**Background**

Parcel hubs need robots that carry single parcels from an infeed to containers and conveyors of different heights. We want a scissor-lift sorting robot: it drives across the floor, raises its deck and discharges the parcel to either side. We are a specialist maker selling through dealers, whose fitters service the machines on site with hand tools. We expect to build 500 a year. We have a general metalworking and assembly shop, and regular suppliers of castings, forgings, mouldings, extrusions, pressings, springs, gears, rubber, coatings and electronics.

**Goals**

- Carry 20 kg, in parcels up to 500 × 380 × 350 mm.
- Hand over at 570, 800 and 1,030 mm above the floor, and rise from the lowest to the highest within 4 s.
- Clear a parcel off either side within 1.5 s.
- Travel at 2 m/s with the deck down.
- Run for 1.5 hours on a charge.
- Let one fitter change the battery without disturbing the lift.

**Constraints**

- Turn on the spot within an 850 mm square floor cell. Each cell has a printed code, up to 60 mm square, at its centre.
- Weigh no more than 120 kg empty, for mezzanine floors.
- Cross ramps of 2° and sills of 5 mm.
- Use a 51.8 V supply. The docks charge at up to 18 A through contacts at the robot's rear.
- Work indoors on dry floors, among cardboard dust and litter.
- The floor is fenced, and people enter only when it is stopped. The robot must still stop for an obstacle ahead and carry an emergency stop. It will be assessed to ISO 3691-4.
- The deck must stay up when power fails, and must lock mechanically before anyone works beneath it.

The designer's answer:

## What the floor and the parcel ask for

Laden, the robot is about 120 kg. Three cases size it:

- **Driving:** 1.5 m/s² on a 2° ramp takes 120 × 1.5 + 41 (slope) + 24 (rolling) = 245 N.
- **Lifting:** the deck (about 23 kg), the parcel and half of a 14 kg scissor make 50 kg, or 490 N.
- **Discharging:** a 20 kg parcel at the deck's edge, 300 mm out, tips the robot with 59 N·m.

## Four choices that set the layout

| Choice | Taken | Rejected | What settles it |
|---|---|---|---|
| Lift | three stages of 380 mm links | two stages, on a taller base so that they fold at 570 mm | At 1,030 mm two stages stand at 53° with 229 mm between their feet; three stand at 38° with 298 mm |
| Lift drive | slanted cylinder across two stages | horizontal screw pulling the feet | Folded at 11.1°, the screw needs 3 × 490 / tan 11.1° = 7.5 kN; the cylinder needs 2.7 kN |
| Discharge | cross belt | tilting tray | Tilted 30°, a 600 mm tray drops its edge by 150 mm, so the lift would have to go that much higher |
| Suspension | one rigid sprung axle | two independent arms | 59 N·m moves 127 N between the wheels; at 9 N/mm each, they would travel 14 mm |

The drive wheels sit on the turning centre, with a castor ahead and one behind. The deck is 600 × 480 mm with bevelled corners and sweeps a 753 mm circle. The camera also sits at the turning centre and sees 123 × 102 mm of floor.

## Keeping both wheels on the ground

Two 15 mm steel arms pivot 112 mm ahead of the axle. A 40 × 15 mm beam joins their tails. Each spring has a rate of 2.5 N/mm and is compressed 44.5 mm, so it gives 111 N. Through the arm that is 111 × 212 / 112 = 210 N at the wheel. The axle's own weight brings it to about 280 N.

The wheels can sink 9 mm and rise 3.8 mm. A 2° ramp asks for 104 × tan 2° = 3.6 mm either way. On a 5 mm sill the last 1.2 mm lifts the robot on its hard stops.

One wheel would lift at 560 N × 0.233 m = 130 N·m, well above the 59 N·m of a parcel at the edge.

## Lifting from nearly flat

The cylinder force is the load times cylinder length over stage rise, which is worst when folded: 490 × 401 / 73 = 2.7 kN, or about 3.1 kN with friction. The cylinder grows from 401 to 597 mm, and the belt surface goes from 542 to 1,121 mm.

A motor lying beside the barrel drives a 16 × 4 ball screw through a 2:1 toothed belt. That keeps the cylinder short enough to fold.

The rod pushes a 16 mm cross shaft 25 mm off centre. As a point load between the inner links, 3,100 × 78 × 128 / 205 gives 150 N·m, near 370 MPa. Mild steel would yield, so the shafts are quenched and tempered 42CrMo4. The crossings of the lower two stages have stub pins instead of through shafts, which lets the cylinder pass.

The links are 30 × 20 × 2 mm tube, hollow to save mass. At lift base and deck the rear ends are pinned, and the front ends roll 101 mm in acetal tracks.

## What each axis needs and has

| Axis | Needs | Has |
|---|---|---|
| Each wheel | 245 / 2 × 0.0675 = 8.3 N·m | 1.27 × 10 × 0.95 = 12 N·m; 36 peak, in a 40 N·m reducer |
| Lift | 3.1 kN | 3.4 kN rated; 6 kN peak, on a 9.5 kN screw |
| Belt | 0.3 × 196 = 59 N of drag, plus 20 × 1 = 20 N to accelerate the parcel | 2.5 N·m / 0.026 m = 96 N |

Wheels and lift use the same 400 W servo motor with a spring brake, so dealers stock one. The tyres grip with about 0.5 × 560 = 280 N, which is why the drive ramp stops at 1.5 m/s².

## A belt that throws both ways

A 50 mm motorised roller drives a 416 mm belt over a stainless bed. Guards stand 29 mm above the belt, outside steel side plates that are 424 mm apart. Both rollers are crowned to keep the belt central.

The belt runs 0.3% stretched: 0.3 × 8 × 416 = 1,000 N in each run, so 1,000 N on each idler bearing. Two jack screws set it. The strips that guard the belt's ends slide to follow.

## Materials and processes

At 500 a year, moulds pay for the large covers if pieces repeat. One chassis shell and one skirt half each serve front and rear. Flat and bent metal needs no tooling of its own.

| Pieces | Material | Process |
|---|---|---|
| Base plate 10 mm, lift base 8 mm, deck plate 5 mm | steel S235 | laser, drilled and tapped, powder coated |
| Scissor frames | S235 tube, bosses and blocks | sawn or turned, welded, then faced and reamed |
| Cross shafts; pins | 42CrMo4; C45 | turned |
| Pivot blocks, most cylinder blocks | aluminium 6061-T6 | milled |
| Cylinder barrel | aluminium 6063-T6 | extruded, sawn, bored |
| Roller tracks | acetal | sawn and milled |
| Drive arms | S235, 15 mm | laser, bores milled in one set-up |
| Wheel hubs and tyres | 6061-T6, rubber | turned, tyre moulded on |
| Deck tray, end strips | aluminium 5052-H32, 2 mm | laser; strips bent |
| Side plates; slider bed | S235; stainless 304 | laser and bent |
| Shells, skirt, panels, deck covers | ABS | injection moulded, drafted |

Welding distorts the frames, so the bosses carry 1 mm of stock on each face, and the bush seats are reamed afterwards. Motors, reducers, screw, bearings, bushes, castors, battery, drives and sensors are bought.

## Stopping, holding and locking

A LiDAR looks forward through the front panel. From 2 m/s the robot needs 2² / (2 × 1.5) = 1.3 m plus reaction; the longest field is 2.7 m. A two-channel safety controller reads the LiDAR, the stop button and a radio receiver for the fence's gate. It brakes the wheels and lift first, then removes torque after 1.8 s. Should the wheel drive fail to brake, that is 3.6 m at 2 m/s, beyond the field, so the safety controller must watch the ramp and cut torque sooner; this isn't in the model yet.

The lift motor's brake holds the deck, but a ball screw runs back freely and the brake acts through a belt. So a 16 mm bar, kept on the lift base, is pushed through both foot tracks before work. With the lift up it carries 3 × 490 / tan 44.4° = 1.5 kN, or 750 N a side.

## Cables up a folding lift

Two 5 mm drag-chain cables follow the right-hand links in clips. They take the turn of each joint in free bows, or in loose coils round guides on the shafts. The rear shell's leads have slack loops and end in one plug.

## Building and servicing

1. Castors, sprung axle, most of the electronics and posts go on the base plate.
2. The scissor is stacked on the lift base round the cylinder, then bolted to the posts.
3. The deck's tray, and then its finished conveyor, are set on top and bolted down together. The conveyor's leads are plugged in through a hatch from below, with the lock bar set.
4. Battery, shells and skirt come last.

To change the battery, take off four shell screws and one plug, then a bar with two screws. The pack slides out rearward and its connector parts by itself.

## Check against the brief

| Target | Verdict |
|---|---|
| 20 kg; parcel size | Met: 3.1 kN needed as the lift starts, of 3.4 rated and 6 at peak; 600 mm of deck, 424 mm between side plates |
| 570, 800, 1,030 mm | Met: 542 to 1,121 mm |
| Rise within 4 s | Met: 152 mm of cylinder travel at 100 mm/s is 1.5 s, leaving 2.5 s for ramps |
| Parcel off in 1.5 s | To be tested; 550 mm at 1 m/s with a 1 s ramp takes 1.05 s |
| 2 m/s | Met: 2,830 rpm at a motor rated at 3,000 |
| 1.5 hours | To be tested; 51.8 × 12.4 = 642 Wh allows 428 W on average |
| Battery change | Met: six screws turned with hex keys, a 6 kg pack, lift untouched |
| 850 mm cell, 60 mm code | Met: 753 mm swept; 123 × 102 mm seen |
| 120 kg | Met: about 100 kg |
| Ramps and sills | Ramps met: 3.6 of 3.8 mm used on a 2° crest, where touching the hard stops would only unload a castor. Sills to be tested: pushing a laden 50 mm castor up 5 mm takes about 310 × 0.75 = 230 N of the 280 N of grip |
| 51.8 V, 18 A dock | Contacts in the rear panel met: 40 A, on a 25 A plug. The pack's charge current isn't specified; 18 A into 12.4 Ah is 1.45 C, which its maker has to confirm |
| Dust and litter | To be tested: the cylinder has a rod wiper and a filtered breather, and the neck a sponge strip, but the chassis is open below at camera, castors and wheels |
| Obstacle stop, emergency stop, ISO 3691-4 | Both stops, and the gate's, to be tested; ISO 3691-4 not met: the LiDAR is not specified as a safety-rated scanner, so people rely on the fence and its gate |
| Deck held; lockable | Brake to be specified and tested: it must hold 2,700 × 0.004 / (2π × 2) = 0.86 N·m at the motor. Lock met with the lift fully up: 750 N at 30 mm from the middle of the track's wall bends the C45 bar to under 60 MPa |

Trade-offs and open points remain:

- The scissor stands open and there is no rear sensor, so the robot depends on the fence and reverses only to dock, at 0.1 m/s. Its safety controller therefore has a safety-rated radio receiver, through which the fence's gate stops the robot; the transmitter is mounted at the gate. The receiver stands beside the right wheel's reducer, between two steel plates, so its reach has to be tested; a lost signal stops the robot too.
- With the deck above 800 mm it must keep to 0.5 m/s and 1 m/s²; a castor is estimated to lift at 1.8 m/s².
- A hard belt start with the deck fully up could push a tall parcel with 0.5 × 196 = 98 N at 1.3 m, or 127 N·m. That is close to lifting a wheel, so the roller drive is set to a fixed 1 s ramp, which leaves 20 × 1 × 1.3 = 26 N·m, or 85 N·m when it stops with the parcel at the edge. A safety stop cuts the belt's power instead: coasting from 1 m/s to rest in 0.2 m takes 2.5 m/s², or 65 + 59 = 124 N·m at the edge, which has to be tested against the 130 N·m that lift a wheel; if one lifts, the belt must ramp down before its contactor opens.
- The robot needs a safety-rated scanner, and the model doesn't have one. Those that reach 2.7 m are about 100 mm wide and deep, against 52 mm for the LiDAR, so the castor bridge, the leads behind it and the slot in the front panel have to be laid out anew.

design.py (build123d, millimetres) builds the pieces and their assembly, and ends with product, the parts list, where each made piece names the folder of its shop programs. Its other words: bodies: what moves as one, the first standing still; joins: how the copies of a body hold; joints: a tree, each at 0 in the pose drawn; stops: copies that meet at the end of a range; loops: pins that close a linkage; couples: gears, screws, belts and cables; rolls: how it runs on the floor; springs: their two ends; cables: drawn only; order: each copy with the way it comes from, and how far; show: about six seconds of the product at work; along: threaded on before the wire is fixed; carries: the load of its use; yearly: how many are made in a year; spec: the ratings, loads, sizes and flows of such a product; drives: what moves each axis; tools: tool points with their payload; unit: two parts of one bought reducer or screw. Part 1 of 5:

FILE: design.py
"""Parcel-sorting robot: a two-wheel chassis, a three-stage scissor lift and a cross-belt deck.

x runs along the belt, y forward, z up. The origin lies on the floor between the drive wheels.
"""

import math
from functools import cache

from build123d import *


def sin(degrees):
    return math.sin(math.radians(degrees))


def cos(degrees):
    return math.cos(math.radians(degrees))


def tan(degrees):
    return math.tan(math.radians(degrees))


def corners(x, y):
    return [(x, y), (-x, y), (-x, -y), (x, -y)]


def ring_of(diameter, count, start=0):
    return [(diameter / 2 * cos(start + k * 360 / count), diameter / 2 * sin(start + k * 360 / count)) for k in range(count)]


SIDES = (1, -1)
LOW = (Align.CENTER, Align.CENTER, Align.MIN)
HIGH = (Align.CENTER, Align.CENTER, Align.MAX)
UP, DOWN, RIGHT, LEFT, AHEAD, BACK = (0, 0, 1), (0, 0, -1), (1, 0, 0), (-1, 0, 0), (0, 1, 0), (0, -1, 0)

# Metric fasteners, by thread diameter
PITCH = {2.5: 0.45, 3: 0.5, 4: 0.7, 5: 0.8, 6: 1, 8: 1.25, 10: 1.5, 12: 1.75}
CLEAR = {3: 3.4, 4: 4.5, 5: 5.5, 6: 6.6, 8: 9, 10: 11}
CAP_HEAD = {3: 5.5, 4: 7, 5: 8.5, 6: 10, 8: 13, 10: 16}
HEX_KEY = {3: 2.5, 4: 3, 5: 4, 6: 5, 8: 6, 10: 8}
SUNK_HEAD = 2.24  # ISO 10642 head, in thread diameters
COUNTERBORE_D, COUNTERBORE_DEEP = 9.5, 5.5  # for an M5 cap screw
NUT_FLATS = {4: 7, 5: 8}
CLINCH_HOLE = {3: 4.2, 4: 5.4, 5: 6.4}  # self-clinching nuts
DOWEL_OVER, DOWEL_GRIP, DOWEL_SLIP = 0.01, 0.02, 0.02  # an m6 dowel is pressed into P7, and slips into F7
DRAFT, BOSS_DRAFT = 1, 0.5  # of the mouldings
ROOT_R = 1.25  # half the wall, where two walls of the rear panel or a deck cover meet

# Chassis shell and end panels
SHELL_R, SHELL_HALF, SHELL_CORNER = 280, 249, 50
SHELL_BOTTOM, SHELL_TOP, SHELL_WALL, SHELL_EDGE = 26, 186, 4, 9
CREASE_Z, CREASE_R, FACET_ANGLE = 174, 700, 35  # the bevel over each wheel rises from an arched crease, and blends into the top
ARCH_R, ARCH_RAISE = 72, 2  # the arch's centre lies above the axle: the tyre keeps 2.6 from it on the bump stop
SEAM, BAND_PROUD = 0.6, 0.4
SHELL_SCREW_Y, SHELL_SCREW_Z, SHELL_TOP_SCREW_X = 81, 71, 220
PANEL_HALF, PANEL_BOTTOM, PANEL_TOP, PANEL_CORNER = 239, 64, 175, 20
PANEL_WALL, PANEL_REBATE, PANEL_GAP = 2.5, 2, 0.4
PANEL_SCREW_ANGLE, PANEL_SCREW_Z = 45, 74
WINDOW_HALF, WINDOW_BOTTOM, WINDOW_TOP = 188, 67, 166  # behind each panel
SLIDE_DIP, LEDGE_FALL = 2.5, 5  # rebate and window are drawn by a slide that leaves a little downward, so the ledge under each panel falls outward
SLIDE_WAY = Vector(0, -cos(SLIDE_DIP), -sin(SLIDE_DIP))
RECESS_X, RECESS_BOTTOM, RECESS_TOP, RECESS_DRAFT = (88, 186), 102, 160, 2
RECESS_Y, RECESS_ANGLE = -245, 20  # the recess floor at its inner wall, and its slant
BUTTON_Z, BUTTON_ALONG, BUTTON_HOLE = 131, (39, 69), 19.2
STOP_ALONG, STOP_HOLE, STOP_TRAVEL, BUTTON_TRAVEL = 37, 22.3, 5, 2
SOCKET_HALF, SOCKET_BOTTOM, SOCKET_TOP, SOCKET_Y = 33, 72, 130, -252
SOCKET_NOSE, SOCKET_SCREW_X = 30, 22
LIDAR_SLOT, LIDAR_Z = (300, 20), 130

# Skirt round the folded lift
SKIRT_HALF, SKIRT_APEX, SKIRT_ARC, SKIRT_CORNER, SKIRT_WALL = 212, 256, 490, 76, 3.5
SKIRT_BOTTOM, SHOULDER_Z, COLLAR_Z, SKIRT_TOP, COLLAR_INSET = 199, 381, 399, 441, 24
SKIRT_SCREW_Y, SKIRT_SCREW_Z = 36, (223, 363)
NECK_INSET, NECK_H = (13, 22), 10  # the dark strip between shell and skirt; the shells slide on 2 below it

# Frame
BASE_Z, BASE_T, BASE_R, BASE_HALF = 16, 10, 272, 244
FLOOR_Z = BASE_Z + BASE_T
WHEEL_NOTCH, REDUCER_NOTCH, NOTCH_CORNER = (191, 72), (146, 40), 3
CAMERA_WINDOW, CAMERA_RAISE, LENS_DEEP = (96, 80), 40, 7  # the camera sees 123 x 102 of the floor
TOW_HOLE, TOW_HOLES = 12, corners(110, 230)
POST_D, POST_THREAD_L = 25, 18
POSTS = [(side * 170, y) for side in SIDES for y in (-145, -62, 155)]
SHELL_POST_X, SHELL_POST_T, SHELL_POST_SCREWS, SHELL_POST_HEAD = 219, 10, (225, 238), 14
CASTOR_Y, CASTOR_H, CASTOR_D, CASTOR_TRAIL, CASTOR_PLATE, CASTOR_WELL = 208, 70, 50, 18, 2.5, 100
CASTOR_SCREWS = corners(24, 24)
BRIDGE_T, BRIDGE_W, BRIDGE_SPAN, BRIDGE_FOOT = 6, 70, 57, 96
BRIDGE_SCREWS = corners(84, 22)
BRIDGE_SECTION = [(-BRIDGE_FOOT, 0), (-BRIDGE_SPAN, 0), (-BRIDGE_SPAN, CASTOR_H - FLOOR_Z), (BRIDGE_SPAN, CASTOR_H - FLOOR_Z), (BRIDGE_SPAN, 0), (BRIDGE_FOOT, 0)]
SHEET_T = 2
# The battery slides in from the rear, over the castor, and plugs itself into the socket on the tray's lip
BATTERY, BATTERY_Y, BATTERY_RAISE, BATTERY_PLAY, BATTERY_HANDLE = (260, 110, 88), -110, 50, 0.5, (120, 34, 14)
BATTERY_Z = FLOOR_Z + BATTERY_RAISE + SHEET_T
BATTERY_LIP, BATTERY_FLANGE, STRAP_W, STRAP_FOOT = 46, 20, 100, 152
BATTERY_SCREWS = corners(143, 40)
BAR, BAR_T, BAR_LEG, BAR_SCREW_X, BAR_SCREW_Z, BAR_PAD, PAD_SQUEEZE = (200, 18), 3, 28, 86, -13, (180, 12, 4), 1
TRAY_REAR, TRAY_FRONT = PAD_SQUEEZE - BAR_PAD[2] - BATTERY[1] / 2, BATTERY[1] / 2 + SHEET_T
BATTERY_TRAY_SECTION = [(TRAY_REAR + SHEET_T, -BATTERY_FLANGE), (TRAY_REAR + SHEET_T, 0), (TRAY_FRONT, 0), (TRAY_FRONT, BATTERY_LIP)]
STRAP_HALF, STRAP_H = BATTERY[0] / 2 + BATTERY_PLAY, BATTERY[2] + BATTERY_PLAY
STRAP_SECTION = [(-STRAP_FOOT, 0), (-STRAP_HALF, 0), (-STRAP_HALF, STRAP_H), (STRAP_HALF, STRAP_H), (STRAP_HALF, 0), (STRAP_FOOT, 0)]
DOCK, DOCK_NOSE, DOCK_Z, DOCK_SCREW_X = (72, 28, 18), (44, 16, 10), 24, 29
DOCK_TERMINALS = {"plus": -28, "minus": -17, "data": -6, "pilot": 6, "charge minus": 17, "charge plus": 28}
SHELF_Y, SHELF_W, SHELF_H, SHELF_SPAN, SHELF_FOOT = 107, 110, 100, 120, 146
SHELF_SCREWS = corners(137, 40)
SHELF_SECTION = [(-SHELF_FOOT, 0), (-SHELF_SPAN, 0), (-SHELF_SPAN, SHELF_H), (SHELF_SPAN, SHELF_H), (SHELF_SPAN, 0), (SHELF_FOOT, 0)]
BOARD, DECK_BOARD, BOARD_T, BOARD_X, STANDOFF_H, STANDOFF_D = (100, 80), (90, 60), 1.6, 57, 8, 4.2
BOARD_SCREWS = corners(BOARD[0] / 2 - 5, BOARD[1] / 2 - 5)
DECK_BOARD_SCREWS = corners(DECK_BOARD[0] / 2 - 5, DECK_BOARD[1] / 2 - 5)
# The middle of each keyed plug on its board
CONTROLLER_PLUGS = {"battery": (-9, -33), "camera": (9, -33), "deck": (27, -33), "drives": (-9, 33), "computer": (9, 33), "safety": (27, 33)}
SAFETY_PLUGS = {"safety controller": (-9, -33), "panel": (9, -33), "supply": (27, -33), "controller": (-27, 33), "computer": (-9, 33), "wheel brakes": (9, 33), "lift brake": (27, 33)}
DECK_PLUGS = {"rear right": (-28, -26), "chassis": (0, -26), "rear left": (15, -26), "rear light": (28, -26), "front right": (-28, 26), "front light": (-14, 26), "front left": (15, 26), "roller": (41, 0)}
# Bought boxes: middle and the height of the foot, body, foot plate, its M4 holes, and the sockets in the top
FOOT_T, PLUG, PLUG_DEEP = 4, 8, 6
WHEEL_DRIVE = dict(at=(-45, SHELF_Y, FLOOR_Z), body=(130, 84, 36), foot=(130, 110), screws=[(52, -49), (-52, -49), (0, 49)],
                   sockets={"left motor": (-35, -30), "left encoder": (-25, -30), "right motor": (35, -30), "right encoder": (45, -30),
                            "minus": (-41, 30), "plus": (-29, 30), "bus": (10, 30), "brakes": (22, 30), "stop": (58, -12), "speed": (58, 2), "link": (46, 5), "bus out": (56, 25)})
SAFETY_CONTROLLER = dict(at=(48, SHELF_Y, FLOOR_Z), body=(50, 84, 50), foot=(50, 110), screws=[(0, 49), (0, -49)],
                         sockets={"stop": (4, -32), "reset": (16, -32), "board": (-14, -32), "wheel drive": (-6, -12), "speed": (-6, 2), "deck contactor": (8, -12), "gate receiver": (18, -12),
                                  "supply": (16, 12), "lidar": (-12, 32), "lift drive": (2, 32), "contactor": (16, 32)})
CONVERTER = dict(at=(96, SHELF_Y, FLOOR_Z), body=(40, 46, 34), foot=(40, 72), screws=[(0, 30), (0, -30)], sockets={"plus": (12, -14), "minus": (12, 14), "board": (-10, -14), "safety controller": (-2, 12)})
CAMERA = dict(at=(0, 0, FLOOR_Z + CAMERA_RAISE), body=(46, 50, 45), foot=(46, 104), screws=corners(16, 46), sockets={"data": (0, -10)})
CONTACTOR = dict(at=(132, 194, FLOOR_Z), body=(38, 38, 56), foot=(64, 38), screws=[(26, 0), (-26, 0)], sockets={"in": (-10, 5), "out": (10, 5), "deck": (10, -9), "coil": (-4, -11)})
DECK_CONTACTOR = dict(at=(-168, 65, FLOOR_Z), body=(20, 42, 45), foot=(40, 42), screws=[(15, 0), (-15, 0)], sockets={"in": (0, 14), "out": (0, 0), "coil": (0, -14)})
GATE_RECEIVER = dict(at=(168, 66, FLOOR_Z), body=(40, 26, 100), foot=(40, 44), screws=[(0, 18), (0, -18)], sockets={"safety controller": (0, 0)})
FUSE = dict(at=(-132, 192, FLOOR_Z), body=(40, 40, 24), foot=(66, 40), screws=[(27, 0), (-27, 0)],
            sockets={"in": (-13, 0), "out": (13, 6), "switched": (0, 13), "minus in": (-1, 0), "minus out": (13, -4), "deck": (0, -13), "logic": (-13, -13), "converter": (13, -14)})
RADIO = dict(at=(-134, -192, FLOOR_Z), body=(42, 40, 26), foot=(68, 36), screws=[(28, 0), (-28, 0)], sockets={"data": (-10, 13), "right": (-3, 2), "left": (-15, 2)})
# The rear shell's leads end in one plug; the chassis' leads leave its socket in three rows of three
JUNCTION = dict(at=(134, -192, FLOOR_Z), body=(48, 40, 24), foot=(72, 34), screws=[(30, 0), (-30, 0)], sockets={}, plug=(-13, 0), lanes=(4, 10.5, 17), rows=(13, 5, -3))
FLOOR_BOXES = {"Wheel drive": WHEEL_DRIVE, "Safety controller": SAFETY_CONTROLLER, "Contactor": CONTACTOR, "Deck contactor": DECK_CONTACTOR, "Fuse holder": FUSE, "Converter": CONVERTER, "Radio": RADIO, "Panel socket": JUNCTION, "Gate receiver": GATE_RECEIVER}
LIDAR = dict(body=(52, 52, 40), foot=(84, 52), screws=[(36, 0), (-36, 0)])
ROLLER_DRIVE = dict(body=(50, 84, 17), foot=(50, 108), screws=[(0, 48), (0, -48)])

# Drive wheels
WHEEL_D, WHEEL_W, WHEEL_X, HUB_D = 135, 30, 218, 100
AXLE_Z = WHEEL_D / 2
DISH_R, DISH_DEEP, HUB_HOLE = (21.5, 28), 4, 12
# Size-64 planetary reducer with an ISO 9409-1-31.5 output flange, and a 60 mm servo motor
OUTPUT_D, OUTPUT_RISE, OUTPUT_SEAT = 40, 19.5, 2
OUTPUT_SCREWS = ring_of(31.5, 8, 22.5)
REDUCER_SPIGOT, REDUCER_FLANGE, REDUCER_FLANGE_T, REDUCER_BACK = 64, 86, 4, 42.5
REDUCER_SCREWS = ring_of(79, 8, 22.5)
MOTOR_SQUARE, MOTOR_L, MOTOR_FLANGE_T, MOTOR_SPIGOT, MOTOR_SHAFT, MOTOR_SHAFT_L = 60, 125, 8, 50, 14, 30
MOTOR_SCREWS = ring_of(70, 4, 45)
# Sprung axle: a beam joins the tails of both arms, so that they swing as one and the robot cannot lean on its springs
ARM_T, ARM_HUB, ARM_NOSE = 15, 48, 18
ARM_X = WHEEL_X + OUTPUT_SEAT - OUTPUT_RISE  # its inner face
ARM_PIVOT_Y, ARM_PIVOT_Z = 112, 55
SPRING_X, SPRING_Y = 170, -100
SPRING_WASHER_T, SEAT_WASHER_T, STOP_PAD_D, STOP_PAD_T = 2.5, 2, 24, 3
SPRING_POST_D, SPRING_POST_Z, SPRING_POST_L, SPRING_POST_THREAD = 10, FLOOR_Z + SEAT_WASHER_T, 120, 13  # shoulder screw ISO 7379
SPRING_GUIDE_D, SPRING_GUIDE_L, BUMP_STOP_L = 18, 70, 4  # laden and on its wheels alone, the robot puts 150 N on each stop, which gives 0.1
DROOP_GAP = 18  # under the beam: the wheels sink 9, and rise 3.8
AXLE_BEAM, AXLE_BEAM_HOLE, AXLE_DOWEL, AXLE_DOWEL_L, AXLE_DOWEL_DEEP, AXLE_DOWEL_Y = (40, 15), 14, 6, 20, 13, 13
AXLE_BEAM_Z = SPRING_POST_Z + STOP_PAD_T + DROOP_GAP + AXLE_BEAM[1] / 2
TAIL_H, TAIL_END = 21, -124
SPRING_Z, SPRING_TOP = AXLE_BEAM_Z + AXLE_BEAM[1] / 2, SPRING_POST_Z + SPRING_POST_L - SPRING_WASHER_T
BUMP_STOP_Z = SPRING_TOP - SPRING_GUIDE_L - BUMP_STOP_L
SPRING_OD, SPRING_WIRE, SPRING_COILS, SPRING_FREE = 24, 2.5, 16, 126  # with the axle's weight, 280 N on each wheel, and 200 N at full droop
SPRING_FITTED = SPRING_TOP - SPRING_Z
ARM_BLOCK, ARM_FLOAT = (40, 44, 44), 0.3
ARM_BLOCK_X = ARM_X - 1 - ARM_FLOAT - ARM_BLOCK[0] / 2
ARM_BLOCK_SCREWS = corners(12, 15)

# Pivots: one shaft, one bush and one circlip size throughout. The steel-backed bushes bear 140 MPa; the middle crossing's edges see 50
SHAFT_D, PIN_D, PRESS = 16, 15.97, 0.04  # pressed pins are u6 in H7, and a head or collar stops them
BUSH_OD, BUSH_L, BUSH_FLANGE, BUSH_FLANGE_T = 18, 17, 24, 1
PIN_HEAD, PIN_HEAD_T, FLOAT, CENTRE_HOLE = 22, 2.5, 0.2, 2.6
GROOVE_D, GROOVE_W, PIN_TIP = 15.2, 1.1, 2  # DIN 471 16 x 1
SUPPORT_D, SUPPORT_T = 22, 1.5  # a washer DIN 988 between each cross shaft's circlip and the link
ARM_PIN_GRIP = ARM_T + ARM_BLOCK[0] + 2 * BUSH_FLANGE_T + 2 * ARM_FLOAT

# Scissor: it stands open, so the robot works only where people keep out
LINK, LINK_W, LINK_T, LINK_WALL, TUBE_CORNER = 380, 30, 20, 2, 3
CENTRE_BLOCK, COPE_LAND, VENT_D, VENT_AT = 44, 7, 3.5, 30
CROSS_TUBE, OUTER_CROSS_AT, INNER_CROSS_AT = 25, 95, 140
OUTER_X = 115  # inner face of the outer links
FRAME_PLAY, FACING = 0.3, 1  # on each side of a welded frame; bosses and centre blocks are faced by that much after welding
INNER_X = OUTER_X - 2 * BUSH_FLANGE_T - FRAME_PLAY - LINK_T
SCISSOR_HALF = OUTER_X + LINK_T
SHAFT_GRIP = SCISSOR_HALF + FRAME_PLAY + SUPPORT_T  # from a cross shaft's middle to each groove
LINK_ANGLE, LOWEST_ANGLE, HIGHEST_ANGLE = 27.6, 11.1, 44.4
SPAN, RISE = LINK * cos(LINK_ANGLE), LINK * sin(LINK_ANGLE)
REAR_Y, FOOT_Z, PIVOT_H = -184, 223, 17
MIDDLE_Y, FRONT_Y = REAR_Y + SPAN / 2, REAR_Y + SPAN
LEVEL = [FOOT_Z + k * RISE for k in range(4)]
STUB_GRIP, STUB_THREAD, STUB_THREAD_L, STUB_WASHER_T = SCISSOR_HALF - INNER_X + FRAME_PLAY, 12, 19, 4
STUB_KEY, STUB_KEY_DEEP, STUB_PILOT_DEEP = 8, 7, 8.5  # the socket that holds the pin while its nut is turned
BLOCK_W, BLOCK_REAR, BLOCK_FRONT, BLOCK_H, BLOCK_CHAMFER = 46, 18.5, 18, 29, 4
BLOCK_SLOT, BLOCK_SLOT_REAR = LINK_T + BUSH_FLANGE_T + 0.6, 15.6
BLOCK_SCREWS = corners(17, 12)
# A pivot block is located by one dowel in a reamed hole, and clocked by the other in a slot
BLOCK_DOWEL, BLOCK_DOWEL_L, BLOCK_DOWELS, DOWEL_SLOT_L, DOWEL_DEEP = 4, 10, [(17, 0), (-17, 0)], 5, 6
TRACK_Y, TRACK_W, TRACK_H, TRACK_GAP, TRACK_DEEP = (66, 200), 25, 43, 2, 12
TRACK_SCREW_X, TRACK_SCREW_Y = 18.5, (80, 133, 186)
ROLLER_D, ROLLER_BORE, ROLLER_W, ROLLER_PLAY = 22, 10, 6, 0.3  # bearing 6900
ROLLER_COLLAR_T, ROLLER_SHOULDER, ROLLER_SEAT_Z, ROLLER_PIN_END = 1.5, 13, 3.5, 13.5
GUIDE_X, GUIDE_D, GUIDE_FLOOR, GUIDE_GROOVE, GUIDE_RIM, GUIDE_HUB = 46, 46, 35, 30, 3, 32
GUIDE_L = INNER_X - FRAME_PLAY - GUIDE_X
GUIDE_SCREW_AT, GUIDE_SET_SCREW = 41, 8
COLLAR_D, COLLAR_W = 28, 12  # DIN 705
# The deck cables are tied into clips, which snap into the tubes' vents
CLIP_EYE, CLIP_BAND, CLIP_W, CLIP_REACH, CLIP_STEM, CLIP_BARB = 15, 1.2, 5, 9, 6, 0.35
CLIP_AT, LOW_CABLE_X, HIGH_CABLE_X = -CENTRE_BLOCK / 2 - VENT_AT, INNER_X - CLIP_REACH, GUIDE_X + GUIDE_RIM + 8
# Lift base
LIFT_BASE_T, LIFT_BASE_INSET = 8, 8
LIFT_BASE_Z = FOOT_Z - PIVOT_H  # its top
POST_L = LIFT_BASE_Z - LIFT_BASE_T - FLOOR_Z
CASE_WINDOW, LEAD_WINDOW, PLUG_WINDOW = ((14, -123), (166, 78)), ((44, -50), (36, 130)), ((0, 190), (34, 60))
ANCHOR_REACH, ANCHORS = 19, {"deck": (LOW_CABLE_X, -68), "motor": (44, 45), "switches": (-25, -68)}  # hold the fixed ends of the moving leads, under the plate
LIFT_DRIVE = dict(at=(55, 180, LIFT_BASE_Z), body=(70, 84, 28), foot=(70, 110), screws=[(0, 49), (0, -49)],
                  sockets={"link": (12, -8), "bus": (-12, -8), "motor": (12, 4), "bottom": (-12, 4), "encoder": (12, 16), "top": (-12, 16), "brake": (12, 28), "stop": (-12, 28)})
COMPUTER = dict(at=(-55, 180, LIFT_BASE_Z), body=(70, 84, 28), foot=(70, 110), screws=[(0, 49), (0, -49)], sockets={"supply": (0, -8), "controller": (0, 4), "radio": (0, 16), "lidar": (0, 28)})
LIFT_BOXES = {"Lift drive": LIFT_DRIVE, "Computer": COMPUTER}
AERIALS = [(side * 168, -105) for side in SIDES]
# The ball screw runs back freely, so a bar locks the lift before any work under the deck, on the cylinder or on its belt. With the front skirt half off and the lift up,
# it is pushed from outside through both foot tracks, just ahead of the rolling links' bosses. It bears 800 N a side with payload, at 60 MPa
LOCK_BAR_D, LOCK_BAR_L, LOCK_BAR_TIP, LOCK_HOLE, LOCK_GAP = SHAFT_D, 350, 2, 16.5, 1.5
LOCK_Y = round(REAR_Y + LINK * cos(HIGHEST_ANGLE) + LINK_W / 2 + LOCK_GAP + LOCK_BAR_D / 2)
STOW_X, STOW_H, STOW_W, STOW_T, STOW_MOUTH, STOW_LIP, STOW_GRIP = 188, 20, 12, 0.6, 13, 5, 0.2  # it is kept in two spring clips on the lift base
STOW_CLIPS = [(STOW_X, side * 80) for side in SIDES]
BRACKET_T, BRACKET_W, BRACKET_FOOT, BRACKET_H = 4, 100, 32, 168
BRACKET_X = SKIRT_HALF - SKIRT_WALL - (LIFT_BASE_Z - SKIRT_BOTTOM) * tan(DRAFT)
BRACKET_SCREWS = [(-21, side * 22) for side in SIDES]
BRACKET_SECTION = [(-BRACKET_FOOT, 0), (0, 0), (-BRACKET_H * tan(DRAFT), BRACKET_H)]


def cylinder_length(angle):
    """Between the pins of the lift cylinder, which spans two stages."""
    return math.hypot(LINK * cos(angle), 2 * LINK * sin(angle))


# Lift cylinder: places along its axis are measured from its lower pin
CYLINDER_X, CYLINDER_L = -25, cylinder_length(LINK_ANGLE)
CYLINDER_ANGLE = math.degrees(math.atan2(2 * RISE, SPAN))
BARREL, BARREL_BORE, BARREL_CHAMFER, BARREL_Z, HEAD_Z, HEAD_T = 56, 46, 3, 89, 334, 28
BARREL_SCREWS = corners(21, 21)
REGISTER_D, REGISTER_DEEP, SPIGOT_D, SPIGOT_H = 47, 3, 46.97, 2.5  # head and bearing block are centred in the barrel's bored ends
ROD_D, ROD_BORE, ROD_THREAD, ROD_PITCH, ROD_NOSE = 30, 18, 24, 1.5, 14
ROD_BLOCK, ROD_BLOCK_REAR, ROD_BLOCK_NOSE, ROD_BLOCK_CHAMFER = (50, 44), 36, 20, 10
ROD_POCKET, ROD_POCKET_Z, ROD_POCKET_DEEP = (30, 16), -23, 9
ROD_BUSH_OD, ROD_BUSH_L, WIPER_D, WIPER_L = 34, 20, 38, 5
# Its hidden end: eye, belt case, motor plate, thrust bearing and ball screw
EYE_HALF, EYE_SCREW_Y = 20, 13
CASE_Z, CASE_FLOOR, PLATE_Z, PLATE_T = 24, 10, 60, 12
CASE_X, CASE_HALF, CASE_CORNER, CASE_POCKET = (-38, 102), 38, 8, (33, 20)
BELT_PITCH, BELT_TEETH, BELT_W, SCREW_TEETH, MOTOR_TEETH = 5, 55, 15, 36, 18  # HTD 5M
MOTOR_OFFSET = 68.5  # centre distance of that belt
CASE_SCREWS = [(x, side * y) for x, y in ((-30, 30), (MOTOR_OFFSET, 32)) for side in SIDES]
# The motor slides in slots to tension the belt, which pulls 130 N at most, under a twentieth of its strength; a plug in the case lets one look at it
MOTOR_SEAT, MOTOR_SLIDE, NUT_POCKET, NUT_POCKET_DEEP = MOTOR_SPIGOT + 0.2, 3, (14, 8.2), 7
SIGHT_D, SIGHT_PITCH, SIGHT_L, SIGHT_X = 16, 1.5, 12, 34  # screw plug DIN 908
PULLEY_Z, PULLEY_L = 37, 20
THRUST_OD, THRUST_BORE, THRUST_W, THRUST_LIP = 32, 12, 15.9, 26  # bearing 3201
MOTOR_Z, THRUST_SEAT = PLATE_Z + PLATE_T, 3  # the bearing stands in both the plate and its block, and centres them
THRUST_Z = MOTOR_Z - THRUST_SEAT
SCREW_D, SCREW_LEAD, SCREW_END, SCREW_TOP = 16, 4, 10, 338
NUT_D, NUT_L, NUT_NOSE, NUT_RIM, RING_L = 32, 35, 11, 3, 20
ROD_L = 234  # from the nut's face to the rod block
NUT_FACE_Z = CYLINDER_L - ROD_BLOCK_REAR - ROD_L
RING_Z = NUT_FACE_Z - NUT_L + NUT_RIM
LIFT_RANGE = [round(cylinder_length(angle) - CYLINDER_L, 1) for angle in (LOWEST_ANGLE, HIGHEST_ANGLE)]
# A magnet on the nut trips a switch before each end of the stroke, and the drive creeps from there; they slide in C-slots under the barrel to be set
MAGNET_D, MAGNET_T, SWITCH_L, SWITCH_EARLY, SWITCH_SCREW_AT = 44, 4, 23, 6, 8
SLOT_D, SLOT_MOUTH, SLOT_X, SLOT_Y = 4.2, 3, 12, BARREL / 2 - 2.4
MAGNET_Z = RING_Z + RING_L + MAGNET_T / 2
SWITCHES = {"bottom": (-SLOT_X, MAGNET_Z + LIFT_RANGE[0] + SWITCH_EARLY), "top": (SLOT_X, MAGNET_Z + LIFT_RANGE[1] - SWITCH_EARLY)}
BUFFER_T = 4  # the nut lands on it at the end of the stroke, with 18 between deck and skirt
# With the lift up, the nipple feeds the nut through the guide ring, which has a groove round its rim and one in its bore: ring and nut may stand at any angle
GREASE_Z, GREASE_WAY, NIPPLE_RING_T = RING_Z + RING_L / 2 + LIFT_RANGE[1], 4, 1
GREASE_GROOVE_W, GREASE_GROOVE_DEEP, RING_SCREW_Z = 6, (2, 1.5), 3.5
# The air that the rod displaces passes round the guide ring, and through a sintered breather between the buffer and the ring's lowest place
BREATHER_Z, BREATHER_D, BREATHER_STUD, BREATHER_FLATS, BREATHER_H, BREATHER_BORE = BARREL_Z + 8, 5, 4, 8, 4, 2.5

# Belt deck: heights are measured from the tray's underside
DECK_PLATE, DECK_PLATE_T = (450, 430), 5
DECK_Z = LEVEL[3] + PIVOT_H + DECK_PLATE_T
DECK_BOLTS = corners(205, 199)
WELD_NUT, WELD_NUT_HOLE, WELD_NUT_COLLAR = (10, 17, 8), 12.5, (12.4, 1.15)  # DIN 929 M10: its collar centres it in the side plate's foot
# Board and roller drive hang under a roof, over a hatch in the tray
HATCH_Y, HATCH, HATCH_COVER, ROOF, ROOF_H = 62, (136, 196), (172, 228), (170, 170), 18
HATCH_SCREWS, ROOF_SCREWS = [(side * 77, y) for side in SIDES for y in (-105, 0, 105)], corners(77, 62)
DECK_BOARD_Y, ROLLER_DRIVE_Y = -42, 54  # from the roof's middle
DECK_WINDOWS = [((0, -123), (160, 74)), ((0, HATCH_Y), (HATCH_COVER[0] + 8, HATCH_COVER[1] + 8))]
DECK_HALF, DECK_INSIDE, KEEL_HALF, KEEL_RISE, LIP_TOP = 300, 216, 242, 18, 35
# The idler moves TAKE_UP_TRAVEL each way. The end strips slide as far in slots of the tray, and are set 4 to 5 from the belt once that is tensioned
TAKE_UP_TRAVEL, TRAY_HALF, END_FOOT, END_BEND, END_SCREWS = 6, 246, 228, 248, [(235, y) for y in (-145, 0, 145)]
END_SECTION = [(END_FOOT, SHEET_T), (END_BEND, SHEET_T), (DECK_HALF, KEEL_RISE), (DECK_HALF, LIP_TOP)]
GROMMET_HOLE, GROMMET_BORE, GROMMET_D, GROMMET_LIP = 35, 28, 40, 2.2
GROMMET_AT, DECK_CLIP_AT = (-20, -130), (-20, -96)
TUB_DEEP, TUB_WALL, TUB_EDGE, TUB_SEAM = 24, 2.5, 3, 0.3
TUB_BEVEL, TUB_BLEND = 12, 5  # a flat across each upright corner, blended both ways
HOUSING_TOP, DIP_Z, DIP_HALF, DIP_MOUTH, GUARD_TOP, GUARD_CORNER = 79, 50, 126, 194, 107, 8
HOUSING_SCREW_X, HOUSING_SCREW_Z, HOUSING_DIMPLE, DIMPLE_DEEP = 227, (46, 67), (39, 13), 3
HOUSING_BOSS, HOUSING_SLIDE = 8, 1  # under the screws' heads the holes are slots, which take the moulding's scatter along the deck
STRIP, STRIP_Z, STRIP_T, STRIP_PLAY = (252, 9), 59.5, 3, (0.8, 0.3)
GUARD_SCREW_X, GUARD_SCREW_Z = (-200, 0, 200), 93
GUARD_CORE, INSERT_D, INSERT_DEEP = 3.4, 4, 6  # the bosses are cored small and drilled in a jig, since sunk screws take up no scatter
NOTCH, NOTCH_LEAN, NOTCH_X, LED_NOTCH_X = 9, 5, 239, 100  # these let the leads of the sensors and the light down
NOTCHES = [(NOTCH_X, HOUSING_TOP), (-NOTCH_X, HOUSING_TOP), (LED_NOTCH_X, DIP_Z)]
SENSOR_X, SENSOR_Z, SENSOR_BODY, SENSOR_WINDOW, SENSOR_HOLES = 270, 91, (32, 17, 14), (16, 10), corners(12.5, 5)
SIDE_T, SIDE_FLANGE, SIDE_TAB, SIDE_END = 4, 32, (168, 220), 299
SIDE_RELIEF = DECK_HALF - SHEET_T - TAKE_UP_TRAVEL - 1  # room for the end strip's lip
SIDE_SECTION = [(-SIDE_FLANGE, 0), (0, 0), (0, GUARD_TOP - 1 - SHEET_T)]
SIDE_CABLE_X, SIDE_CABLE_Z = 157, 6.5  # where the leads pass under each side plate
DECK_GAP = DECK_INSIDE - SIDE_T  # from the middle to each side plate
PULLEY_X, PULLEY_H, DRUM_D, DRUM_L = 271, 51, 50, 418
DECK_BELT_W, DECK_BELT_T = 416, 2
CROWN, CROWN_L = 0.25, 80  # both rollers taper at their ends, which keeps the belt in the middle
# Under the belt
AXLE_FLATS, AXLE_OUT = 10, 226
AXLE_SLOT = (AXLE_FLATS + 2 * TAKE_UP_TRAVEL, AXLE_FLATS + 0.2)
DRUM_AXLE, DRUM_AXLE_OUT, AXLE_PLATE, AXLE_PLATE_T, AXLE_PLATE_PLAY = 12, 231, (40, 32), 4, 0.1  # a plate at each end keys the drum's axle, and holds it against the belt
BED_T, BED_FLANGE, BED_SCREW_Y, BEAM, BEAM_X = 1.5, 20, 140, 20, (-205, -75, 75, 205)
BED_Z = PULLEY_H + DRUM_D / 2
BEAM_Z = BED_Z - BED_T - BEAM / 2
BED_HALF = BEAM_X[-1] + BEAM / 2 + BED_T
BED_SECTION = [(-BED_HALF, BED_FLANGE + BED_T), (-BED_HALF, 0), (BED_HALF, 0), (BED_HALF, BED_FLANGE + BED_T)]
IDLER_WALL, IDLER_BORE, IDLER_CAP_L, IDLER_CAP_LIP = 2, 47, 16, 3
IDLER_BEARING = (12, 28, 8)  # bearing 6001: its outer ring is pressed into the cap (N7), and its inner ring slides on the shaft (g6)
IDLER_SEAT, IDLER_JOURNAL, IDLER_SEAT_Y = IDLER_BEARING[1] - 0.02, IDLER_BEARING[0] - 0.01, DRUM_L / 2 - IDLER_CAP_LIP - IDLER_BEARING[2]
IDLER_FLOAT = 0.4  # between each bearing and its shoulder, so that no press force or preload passes through the balls
IDLER_SHAFT, IDLER_SHOULDER, IDLER_SHOULDER_L = 25, 15, 2
IDLER_SHOULDER_Y = IDLER_SEAT_Y - IDLER_FLOAT
TAKE_UP, TAKE_UP_X, TAKE_UP_SCREW, JACK_L = (12, 32, 12), 254, 10, 30
BELT_STRETCH, BELT_STIFFNESS = 0.003, 8  # N a mm of width at 1%: 1,000 N on each idler bearing, where the shaft slopes 5 minutes of arc


# ---------------------------------------------------------------- features


def aim(point, way, x_way=None):
    """A place at the point whose z axis lies along the way."""
    return Location(Plane(origin=point, z_dir=way, x_dir=x_way or (AHEAD if abs(way[0]) > 0.9 else Vector(RIGHT) - Vector(way).normalized() * Vector(way).normalized().X)))


def lifted(spots, z):
    return [(x, y, z) for x, y in spots]


def shifted(spots, x, y):
    return [(u + x, v + y) for u, v in spots]


def drill(points, along, d, depth):
    with Locations(*[aim(point, along) for point in points]):
        Cylinder(d / 2, depth, align=LOW, mode=Mode.SUBTRACT)


def tap(points, along, d, depth):
    """A blind thread, with its core hole three pitches deeper."""
    drill(points, along, d, depth)
    drill(points, along, round(d - PITCH[d], 1), depth + 3 * PITCH[d])


def dowel_hole(points, along, d, depth):
    """Blind and reamed, with its drilled hole a little deeper."""
    drill(points, along, d, depth)
    drill(points, along, round(d - 0.2, 1), depth + 0.6)


def countersink(points, along, d, depth):
    drill(points, along, CLEAR[d], depth)
    with Locations(*[aim(point, along) for point in points]):
        Cone(SUNK_HEAD * d / 2, d / 2, (SUNK_HEAD - 1) * d / 2, align=LOW, mode=Mode.SUBTRACT)


def counterbore(points, along, depth):
    drill(points, along, CLEAR[5], depth)
    drill(points, along, COUNTERBORE_D, COUNTERBORE_DEEP)


def lead_in(points, along, d, size=0.5):
    with Locations(*[aim(point, along) for point in points]):
        Cone(d / 2 + size, d / 2 - 0.1, size + 0.1, align=LOW, mode=Mode.SUBTRACT)


def slots(spots, length, width, z=0):
    with BuildSketch(Plane.XY.offset(z)) as outlines:
        with Locations(*spots):
            SlotOverall(length, width)
    return outlines.sketch


def turned(profile):
    """The half section of a round piece, from its corners (radius, z)."""
    with BuildSketch(Plane.XZ) as half:
        Polygon(*profile, align=None)
    return half.sketch


def bend_angles(line):
    ways = [math.degrees(math.atan2(b[1] - a[1], b[0] - a[0])) for a, b in zip(line, line[1:])]
    return ways, [(b - a + 180) % 360 - 180 for a, b in zip(ways, ways[1:])]


def folded(line, t):
    """The section of a bent sheet in XZ: the metal lies to the left of the line, and each bend's inside radius is t."""
    ways, bends = bend_angles(line)
    turns = [0, *bends, 0]
    other = [(x + t / cos(turn / 2) * -sin(way + turn / 2), z + t / cos(turn / 2) * cos(way + turn / 2)) for (x, z), way, turn in zip(line, [ways[0], *ways], turns)]
    with BuildSketch(Plane.XZ) as section:
        Polygon(*line, *other[::-1], align=None)
        for under, over, bend in zip(line[1:], other[1:], bends):
            for corner, radius in ((under, 2 * t if bend > 0 else t), (over, t if bend > 0 else 2 * t)):
                fillet(section.vertices().sort_by_distance((*corner, 0))[0], radius)
    return section.sketch


def plan(half, apex, arc, corner, inset, z):
    """A plan with flat sides and arched ends, set in by inset."""
    with BuildSketch(Plane.XY.offset(z)) as outline:
        Rectangle(2 * (half - inset), 3 * apex)
        for y in {arc - apex, apex - arc}:
            with Locations((0, y)):
                Circle(arc - inset, mode=Mode.INTERSECT)
        fillet(outline.vertices(), corner - inset)
    return outline.sketch


def skirt_plan(inset, z):
    return plan(SKIRT_HALF, SKIRT_APEX, SKIRT_ARC, SKIRT_CORNER, inset, z)


def shell_radius(z):
    return SHELL_R - (z - SHELL_BOTTOM) * tan(DRAFT)


def shell_half(z):
    return SHELL_HALF - (z - SHELL_BOTTOM) * tan(DRAFT)


def facet_x(y, z, wall):
    """On the bevel over the right wheel, set in by wall: a cone about an axis across the robot."""
    above = math.hypot(y, z - CREASE_Z + CREASE_R) - CREASE_R
    return shell_half(CREASE_Z) - above * tan(FACET_ANGLE) - wall / cos(FACET_ANGLE)


def skirt_half(z):
    return SKIRT_HALF - (z - SKIRT_BOTTOM) * tan(DRAFT)


# ---------------------------------------------------------------- covers


@cache
def shell_body(wall):
    """Both chassis shells as one solid; with a wall, the room inside them."""
    below = 1 if wall else 0
    low, high = [(facet_x(0, z, wall), z) for z in (CREASE_Z - 20, CREASE_Z + 80)]
    across = Axis((0, 0, CREASE_Z - CREASE_R), RIGHT)
    with BuildSketch(Plane.XZ) as bevels:
        Polygon(low, (low[0], high[1]), high, align=None)
        mirror(about=Plane.YZ)
    with BuildPart() as body:
        foot = plan(SHELL_HALF, SHELL_R, SHELL_R, SHELL_CORNER, wall - below * tan(DRAFT), SHELL_BOTTOM - below)
        extrude(foot, amount=SHELL_TOP - wall - SHELL_BOTTOM + below, dir=UP, taper=DRAFT)
        revolve(bevels.sketch.rotate(across, -30), across, 60, mode=Mode.SUBTRACT)
        fillet(body.faces().filter_by(Plane.XY).sort_by(Axis.Z)[-1].edges(), SHELL_EDGE - wall)
    return body.part


@cache
def shell_cone(inset):
    """The round end of the chassis, set in by inset."""
    with BuildPart() as cone:
        with Locations((0, 0, SHELL_BOTTOM - 60)):
            Cone(shell_radius(SHELL_BOTTOM - 60) - inset, shell_radius(SHELL_TOP + 60) - inset, SHELL_TOP - SHELL_BOTTOM + 120, align=LOW, rotation=(0, 0, 90))
    return cone.part


@cache
def panel_field(gap):
    """The outline of an end panel, drawn out rearward."""
    with BuildPart() as field:
        with BuildSketch(Plane.XZ.offset(100)) as outline:
            with Locations((0, (PANEL_BOTTOM + PANEL_TOP) / 2)):
                Rectangle(2 * (PANEL_HALF - gap), PANEL_TOP - PANEL_BOTTOM - 2 * gap)
            fillet(outline.vertices().group_by(Axis.Y)[-1], PANEL_CORNER - gap)
        extrude(amount=SHELL_R)
    return field.part


@cache
def panel_window():
    with BuildPart() as window:
        with BuildSketch(Plane.XZ.offset(SHELL_R)):
            with Locations((0, (WINDOW_BOTTOM + WINDOW_TOP) / 2)):
                RectangleRounded(2 * WINDOW_HALF, WINDOW_TOP - WINDOW_BOTTOM, 6)
        extrude(amount=SHELL_R / 2, dir=-SLIDE_WAY)
    return window.part


@cache
def panel_rebate():
    """The room for an end panel in its shell."""
    floor = shell_radius(PANEL_BOTTOM) - PANEL_REBATE
    with BuildPart() as rebate:
        add(panel_field(0))
        extrude(rebate.faces().sort_by(Axis.Z)[0], amount=1)
        add(shell_cone(PANEL_REBATE), mode=Mode.SUBTRACT)
        with Locations((0, 0, PANEL_BOTTOM)):
            Cone(floor + 1 / tan(LEDGE_FALL), floor, 1, align=HIGH, rotation=(0, 0, 90), mode=Mode.SUBTRACT)
    return rebate.part


PANEL_SCREW_WAYS = [(side * sin(PANEL_SCREW_ANGLE), -cos(PANEL_SCREW_ANGLE), 0) for side in SIDES]


def on_panel(way, inset):
    return tuple(Vector(way) * (shell_radius(PANEL_SCREW_Z) - inset) + Vector(0, 0, PANEL_SCREW_Z))


@cache
def shell_blank():
    """The chassis with the band that runs below its panels."""
    with BuildPart() as blank:
        add(shell_body(0))
        extrude(plan(SHELL_HALF, SHELL_R, SHELL_R, SHELL_CORNER, -BAND_PROUD, SHELL_BOTTOM), amount=PANEL_BOTTOM - SHELL_BOTTOM, dir=UP, taper=DRAFT)
    return blank.part


@cache
def shell_parting():
    """What lies beyond the rear shell's seam and wheel arches."""
    arch_top = AXLE_Z + ARCH_RAISE + ARCH_R
    with BuildPart() as beyond:
        with BuildSketch(Plane.YZ):
            Polygon((-SEAM, SHELL_TOP + 1), (-SEAM - (SHELL_TOP - AXLE_Z) * tan(BOSS_DRAFT), AXLE_Z), (0, 0), (2 * SHELL_R, 0), (2 * SHELL_R, SHELL_TOP + 1), align=None)
            with BuildLine():
                spring = (-ARCH_R * cos(2), AXLE_Z + ARCH_RAISE + ARCH_R * sin(2))
                Polyline((0, arch_top), (0, 0), (spring[0] - spring[1] * tan(2), 0), spring)
                RadiusArc(spring, (0, arch_top), ARCH_R)
            make_face()
        extrude(amount=2 * SHELL_R, both=True)
    return beyond.part


@cache
def shell_moulding():
    """The rear shell as it leaves the mould; turned about, it is the front one."""
    with BuildPart() as shell:
        add(shell_blank())
        add(shell_body(SHELL_WALL), mode=Mode.SUBTRACT)
        extrude(skirt_plan(COLLAR_INSET, SHELL_TOP - 10), amount=20, dir=UP, taper=3, mode=Mode.SUBTRACT)  # the posts rise through here
        add(shell_parting(), mode=Mode.SUBTRACT)
        add(panel_rebate(), mode=Mode.SUBTRACT)
        add(panel_window(), mode=Mode.SUBTRACT)
    return shell.part


@cache
def make_chassis_shell():
    with BuildPart() as shell:
        add(shell_moulding())
        for side in SIDES:
            drill([(side * (SHELL_HALF + 1), -SHELL_SCREW_Y, SHELL_SCREW_Z)], (-side, 0, 0), CLEAR[4], 10)
            drill([(side * SHELL_TOP_SCREW_X, -SHELL_SCREW_Y, SHELL_TOP)], DOWN, CLEAR[4], 10)
        for way in PANEL_SCREW_WAYS:
            drill([on_panel(way, 10)], way, CLEAR[4], 12)
    return shell.part


def recess_floor(side, along, z=BUTTON_Z):
    """A place on the slanted floor of a button recess, facing out."""
    point = (side * (RECESS_X[0] + along * cos(RECESS_ANGLE)), RECESS_Y + along * sin(RECESS_ANGLE), z)
    return aim(point, (side * sin(RECESS_ANGLE), -cos(RECESS_ANGLE), 0), (cos(RECESS_ANGLE), side * sin(RECESS_ANGLE), 0))


@cache
def panel_pockets(wall):
    """The two button recesses and the charging recess; with a wall, their cups."""
    mouth = Plane.XZ.offset(SHELL_R + 5)
    with BuildPart() as recess:
        with BuildSketch(mouth):
            with Locations((sum(RECESS_X) / 2, (RECESS_BOTTOM + RECESS_TOP) / 2)):
                RectangleRounded(RECESS_X[1] - RECESS_X[0] + 2 * wall, RECESS_TOP - RECESS_BOTTOM + 2 * wall, 6 + wall)
        extrude(amount=-85, taper=RECESS_DRAFT)
        floor = Plane(recess_floor(1, 0)).offset(-wall)
        split(bisect_by=floor, keep=Keep.TOP)
        fillet(recess.faces().sort_by(Axis(floor.origin, floor.z_dir))[0].edges(), ROOT_R + wall)
    with BuildPart() as socket:
        with BuildSketch(mouth):
            with Locations((0, (SOCKET_BOTTOM + SOCKET_TOP) / 2)):
                RectangleRounded(2 * (SOCKET_HALF + wall), SOCKET_TOP - SOCKET_BOTTOM + 2 * wall, 4 + wall)
        extrude(amount=-(SHELL_R + 5 + SOCKET_Y + wall), taper=RECESS_DRAFT)
        fillet(socket.faces().sort_by(Axis.Y)[-1].edges(), ROOT_R + wall)
    return [recess.part, recess.part.mirror(Plane.YZ), socket.part]


PANEL_PROUD = PANEL_WALL - PANEL_REBATE
SOCKET_Z = (SOCKET_BOTTOM + SOCKET_TOP) / 2


@cache
def rear_panel_moulding():
    with BuildPart() as panel:
        add(panel_field(PANEL_GAP) - shell_cone(PANEL_REBATE))
        add(panel_pockets(PANEL_WALL))
        back = panel.faces().filter_by(GeomType.CONE).sort_by(SortBy.AREA)[-1]
        fillet([edge for cup in back.inner_wires() for edge in cup.edges()], ROOT_R)
        add(shell_cone(-PANEL_PROUD), mode=Mode.INTERSECT)
        add(panel_pockets(0), mode=Mode.SUBTRACT)
        with BuildSketch(Plane.XZ.offset(-SOCKET_Y)):  # the contact block looks through here
            with Locations((0, SOCKET_Z)):
                RectangleRounded(SOCKET_NOSE + 0.6, SOCKET_NOSE + 0.6, 3.3)
            with Locations(*[(side * SOCKET_SCREW_X, SOCKET_Z) for side in SIDES]):
                Circle(CLEAR[3] / 2)
        extrude(amount=-PANEL_WALL, mode=Mode.SUBTRACT)
    return panel.part


@cache
def make_rear_panel():
    with BuildPart() as panel:
        add(rear_panel_moulding())
        for place, d in [*[(recess_floor(1, along), BUTTON_HOLE) for along in BUTTON_ALONG], (recess_floor(-1, STOP_ALONG), STOP_HOLE)]:
            with Locations(place):
                Cylinder(d / 2, 3 * PANEL_WALL, mode=Mode.SUBTRACT)
        for way in PANEL_SCREW_WAYS:
            drill([on_panel(way, 10)], way, CLEAR[4], 12)
    return panel.part


@cache
def front_panel_moulding():
    with BuildPart() as panel:
        add(panel_field(PANEL_GAP) - shell_cone(PANEL_REBATE))
        add(shell_cone(-PANEL_PROUD), mode=Mode.INTERSECT)
        with BuildSketch(Plane.XZ):  # the LiDAR's slot
            with Locations((0, LIDAR_Z)):
                SlotOverall(*LIDAR_SLOT)
        extrude(amount=2 * SHELL_R, mode=Mode.SUBTRACT)
    return panel.part


@cache
def make_front_panel():
    with BuildPart() as panel:
        add(front_panel_moulding())
        for way in PANEL_SCREW_WAYS:
            drill([on_panel(way, 10)], way, CLEAR[4], 12)
    return panel.part


SKIRT_SEAM = Plane.XZ.offset(SEAM)


def skirt_line(wall):
    """A face of the skirt from hem to rim, set in by wall: x outward from its plan, and height."""
    drop, collar = 0.45 * wall, -COLLAR_INSET - wall
    return [(-wall, SKIRT_BOTTOM), (-wall - (SHOULDER_Z - drop - SKIRT_BOTTOM) * tan(DRAFT), SHOULDER_Z - drop), (collar, COLLAR_Z - drop), (collar - (SKIRT_TOP - COLLAR_Z + drop) * tan(DRAFT), SKIRT_TOP)]

def round_the_skirt(section):
    """Carries a section from one seam round the rear end to the other."""
    lean = math.degrees(math.asin((SKIRT_HALF - SKIRT_CORNER) / (SKIRT_ARC - SKIRT_CORNER)))
    straight = (SKIRT_ARC - SKIRT_CORNER) * cos(lean) - SKIRT_ARC + SKIRT_APEX
    extrude(Pos(SKIRT_HALF, 0) * section, amount=straight, dir=BACK)
    revolve(Pos(SKIRT_HALF, -straight) * section, Axis((SKIRT_HALF - SKIRT_CORNER, -straight, 0), DOWN), 90 - lean)
    mirror(about=Plane.YZ)
    middle = (0, SKIRT_ARC - SKIRT_APEX, 0)
    revolve(Pos(middle) * Rot(0, 0, -90 - lean) * Pos(SKIRT_ARC, 0) * section, Axis(middle, UP), 2 * lean)


@cache
def skirt_moulding():
    outside, inside = skirt_line(0), skirt_line(SKIRT_WALL)
    with BuildSketch(Plane.XZ) as wall:
        Polygon(*outside, *inside[::-1], align=None)
        for corner, radius in ((outside[1], 6), (inside[1], 6 - SKIRT_WALL), (outside[2], 2), (inside[2], 2 + SKIRT_WALL)):
            fillet(wall.vertices().sort_by_distance((*corner, 0))[0], radius)
    with BuildPart() as half:
        round_the_skirt(wall.sketch)
        split(bisect_by=SKIRT_SEAM, keep=Keep.TOP)
    return half.part


@cache
def make_skirt_half():
    with BuildPart() as half:
        add(skirt_moulding())
        for side in SIDES:
            drill([(side * (SKIRT_HALF + 1), -SKIRT_SCREW_Y, z) for z in SKIRT_SCREW_Z], (-side, 0, 0), CLEAR[4], 10)
    return half.part


def housing_outline():
    right = [(KEEL_HALF, 0), (DECK_HALF + 1, KEEL_RISE), (DECK_HALF + 1, HOUSING_TOP), (DIP_MOUTH, HOUSING_TOP), (DIP_HALF, DIP_Z)]
    with BuildSketch() as outline:
        Polygon(*right, *[(-x, y) for x, y in right[::-1]], align=None)
        fillet(outline.vertices().filter_by(lambda v: abs(v.X) < DECK_HALF), 12)
    return outline.sketch


def guard_outline():
    right = [(DIP_HALF, DIP_Z + TUB_SEAM), (DIP_MOUTH, HOUSING_TOP + TUB_SEAM), (DECK_HALF + 1, HOUSING_TOP + TUB_SEAM), (DECK_HALF + 1, GUARD_TOP)]
    with BuildSketch() as outline:
        Polygon(*right, *[(-x, y) for x, y in right[::-1]], align=None)
        fillet(outline.vertices().filter_by(lambda v: abs(v.X) < DECK_HALF), 12)
        fillet(outline.vertices().group_by(Axis.Y)[-1], GUARD_CORNER)
    return outline.sketch


@cache
def tub_body(outline, wall):
    """A deck side cover, lying on its open side: z points out from the deck. With a wall, its room."""
    with BuildPart() as body:
        face = offset(outline(), -wall, kind=Kind.INTERSECTION, mode=Mode.PRIVATE) if wall else outline()
        extrude(face, amount=TUB_DEEP + 1, dir=UP, taper=DRAFT)
        with BuildSketch(Plane.XZ) as ends:
            lean = (TUB_DEEP - wall) * tan(DRAFT)
            Polygon((wall - DECK_HALF, 0), (DECK_HALF - wall, 0), (DECK_HALF - wall - lean, TUB_DEEP - wall), (wall + lean - DECK_HALF, TUB_DEEP - wall), align=None)
            chamfer(ends.vertices().group_by(Axis.Y)[-1], TUB_BEVEL - wall * (2 - math.sqrt(2)))
            fillet(ends.vertices().filter_by(lambda v: v.Y > 1), TUB_BLEND - wall)
        extrude(amount=2 * GUARD_TOP, both=True, mode=Mode.INTERSECT)
        top = body.edges().filter_by(lambda edge: (edge @ 0.5).Z > TUB_DEEP - wall - 0.01 and abs((edge % 0.5).X) > 0.9)
        if wall:
            fillet(top, ROOT_R)
        else:
            fillet(top.group_by(Axis.Y)[-1 if outline is guard_outline else 0], TUB_EDGE)
    return body.part


def lead_notches():
    """Their outlines, in the seam between housing and guard."""
    with BuildSketch(*[Plane.XZ.shift_origin((x, 0, 0)).offset(-height) for x, height in NOTCHES]) as notches:
        Trapezoid(NOTCH + 1, NOTCH, 90 - NOTCH_LEAN, align=(Align.CENTER, Align.MIN))
    return notches.sketch


HOUSING_SCREWS = [(side * HOUSING_SCREW_X, z) for side in SIDES for z in HOUSING_SCREW_Z]


@cache
def housing_dimples(wall):
    """The oblong hollows round the housing's screws; with a wall, their backs."""
    with BuildPart() as dimples:
        with BuildSketch(Plane.XY.offset(TUB_DEEP)):
            with Locations(*[(side * HOUSING_SCREW_X, sum(HOUSING_SCREW_Z) / 2) for side in SIDES]):
                SlotOverall(HOUSING_DIMPLE[0] + 2 * wall, HOUSING_DIMPLE[1] + 2 * wall, rotation=90)
        extrude(amount=-DIMPLE_DEEP - wall, taper=10)
    return dimples.part


@cache
def make_side_housing():
    seat = TUB_DEEP - DIMPLE_DEEP
    with BuildPart() as housing:
        add(tub_body(housing_outline, 0))
        add(tub_body(housing_outline, TUB_WALL), mode=Mode.SUBTRACT)
        add(housing_dimples(TUB_WALL))
        extrude(slots(HOUSING_SCREWS, HOUSING_BOSS + HOUSING_SLIDE, HOUSING_BOSS), amount=seat, taper=-BOSS_DRAFT)  # bosses down to the side plate
        add(housing_dimples(0), mode=Mode.SUBTRACT)
        extrude(slots(HOUSING_SCREWS, CLEAR[4] + HOUSING_SLIDE, CLEAR[4], seat), amount=-seat, taper=-BOSS_DRAFT, mode=Mode.SUBTRACT)
        extrude(lead_notches(), amount=2 * TUB_WALL, both=True, mode=Mode.SUBTRACT)
    return housing.part


GUARD_SCREWS = [(x, GUARD_SCREW_Z) for x in GUARD_SCREW_X]


@cache
def guard_moulding():
    floor = TUB_DEEP - TUB_WALL
    with BuildPart() as guard:
        add(tub_body(guard_outline, 0))
        add(tub_body(guard_outline, TUB_WALL), mode=Mode.SUBTRACT)
        with Locations(*GUARD_SCREWS):  # bosses for heat-set inserts
            Cone(4, 4 + floor * tan(BOSS_DRAFT), floor, align=LOW)
            Cone(GUARD_CORE / 2, GUARD_CORE / 2 - floor * tan(BOSS_DRAFT), floor, align=LOW, mode=Mode.SUBTRACT)
        with BuildSketch(Plane.XY.offset(floor)):
            with Locations((0, STRIP_Z)):
                SlotOverall(STRIP[0] + STRIP_PLAY[0], STRIP[1] + STRIP_PLAY[1])
        extrude(amount=TUB_WALL, mode=Mode.SUBTRACT)
        extrude(lead_notches(), amount=2 * TUB_WALL, both=True, mode=Mode.SUBTRACT)
    return guard.part


@cache
def make_guard():
    with BuildPart() as guard:
        add(guard_moulding())
        drill(lifted(GUARD_SCREWS, 0), UP, INSERT_D, INSERT_DEEP)
    return guard.part


@cache
def make_light_strip():
    with BuildPart() as strip:
        with BuildSketch():
            SlotOverall(*STRIP)
        extrude(amount=STRIP_T)
    return strip.part


# ---------------------------------------------------------------- chassis frame

BRIDGE_FEET = [spot for side in SIDES for spot in shifted(BRIDGE_SCREWS, 0, side * CASTOR_Y)]
ARM_BLOCK_FEET = [spot for side in SIDES for spot in shifted(ARM_BLOCK_SCREWS, side * ARM_BLOCK_X, ARM_PIVOT_Y)]
SHELL_POST_FEET = [spot for x in SHELL_POST_SCREWS for spot in corners(x, SHELL_SCREW_Y)]
BATTERY_FEET, SHELF_FEET = shifted(BATTERY_SCREWS, 0, BATTERY_Y), shifted(SHELF_SCREWS, 0, SHELF_Y)
BOX_FEET, LIFT_BOX_FEET = [[spot for box in boxes.values() for spot in shifted(box["screws"], *box["at"][:2])] for boxes in (FLOOR_BOXES, LIFT_BOXES)]
SPRING_FEET = [(side * SPRING_X, SPRING_Y) for side in SIDES]
BASE_THREADS = ((SPRING_FEET, 8), (BRIDGE_FEET, 6), (BATTERY_FEET + SHELF_FEET, 5), (BOX_FEET + CAMERA["screws"], 4))


@cache
def make_base_plate():
    with BuildPart() as plate:
        with BuildSketch() as outline:
            Circle(BASE_R)
            Rectangle(2 * BASE_HALF, 3 * BASE_R, mode=Mode.INTERSECT)
            for x, y in (WHEEL_NOTCH, REDUCER_NOTCH):
                with Locations(*[(side * (x + 50), 0) for side in SIDES]):
                    RectangleRounded(100, 2 * y, 10, mode=Mode.SUBTRACT)
            mouths = corners(BASE_HALF, WHEEL_NOTCH[1]) + corners(WHEEL_NOTCH[0], REDUCER_NOTCH[1])
            fillet([outline.vertices().sort_by_distance((x, y, 0))[0] for x, y in mouths], NOTCH_CORNER)
            with Locations(*[(0, side * CASTOR_Y) for side in SIDES]):
                Circle(CASTOR_WELL / 2, mode=Mode.SUBTRACT)
            RectangleRounded(*CAMERA_WINDOW, 8, mode=Mode.SUBTRACT)
            with Locations(*TOW_HOLES):
                Circle(TOW_HOLE / 2, mode=Mode.SUBTRACT)
        extrude(amount=BASE_T)
        for spots, d in ((POSTS, 8), (ARM_BLOCK_FEET, 6), (SHELL_POST_FEET, 4)):
            countersink(lifted(spots, 0), UP, d, BASE_T)
        for spots, d in BASE_THREADS:
            drill(lifted(spots, 0), UP, d, BASE_T)
    return plate.part


@cache
def make_post():
    with BuildPart() as post:
        Cylinder(POST_D / 2, POST_L, align=LOW)
        chamfer(post.edges().filter_by(GeomType.CIRCLE), 1)
        tap([(0, 0, 0)], UP, 8, POST_THREAD_L)
        tap([(0, 0, POST_L)], DOWN, 8, POST_THREAD_L)
    return post.part
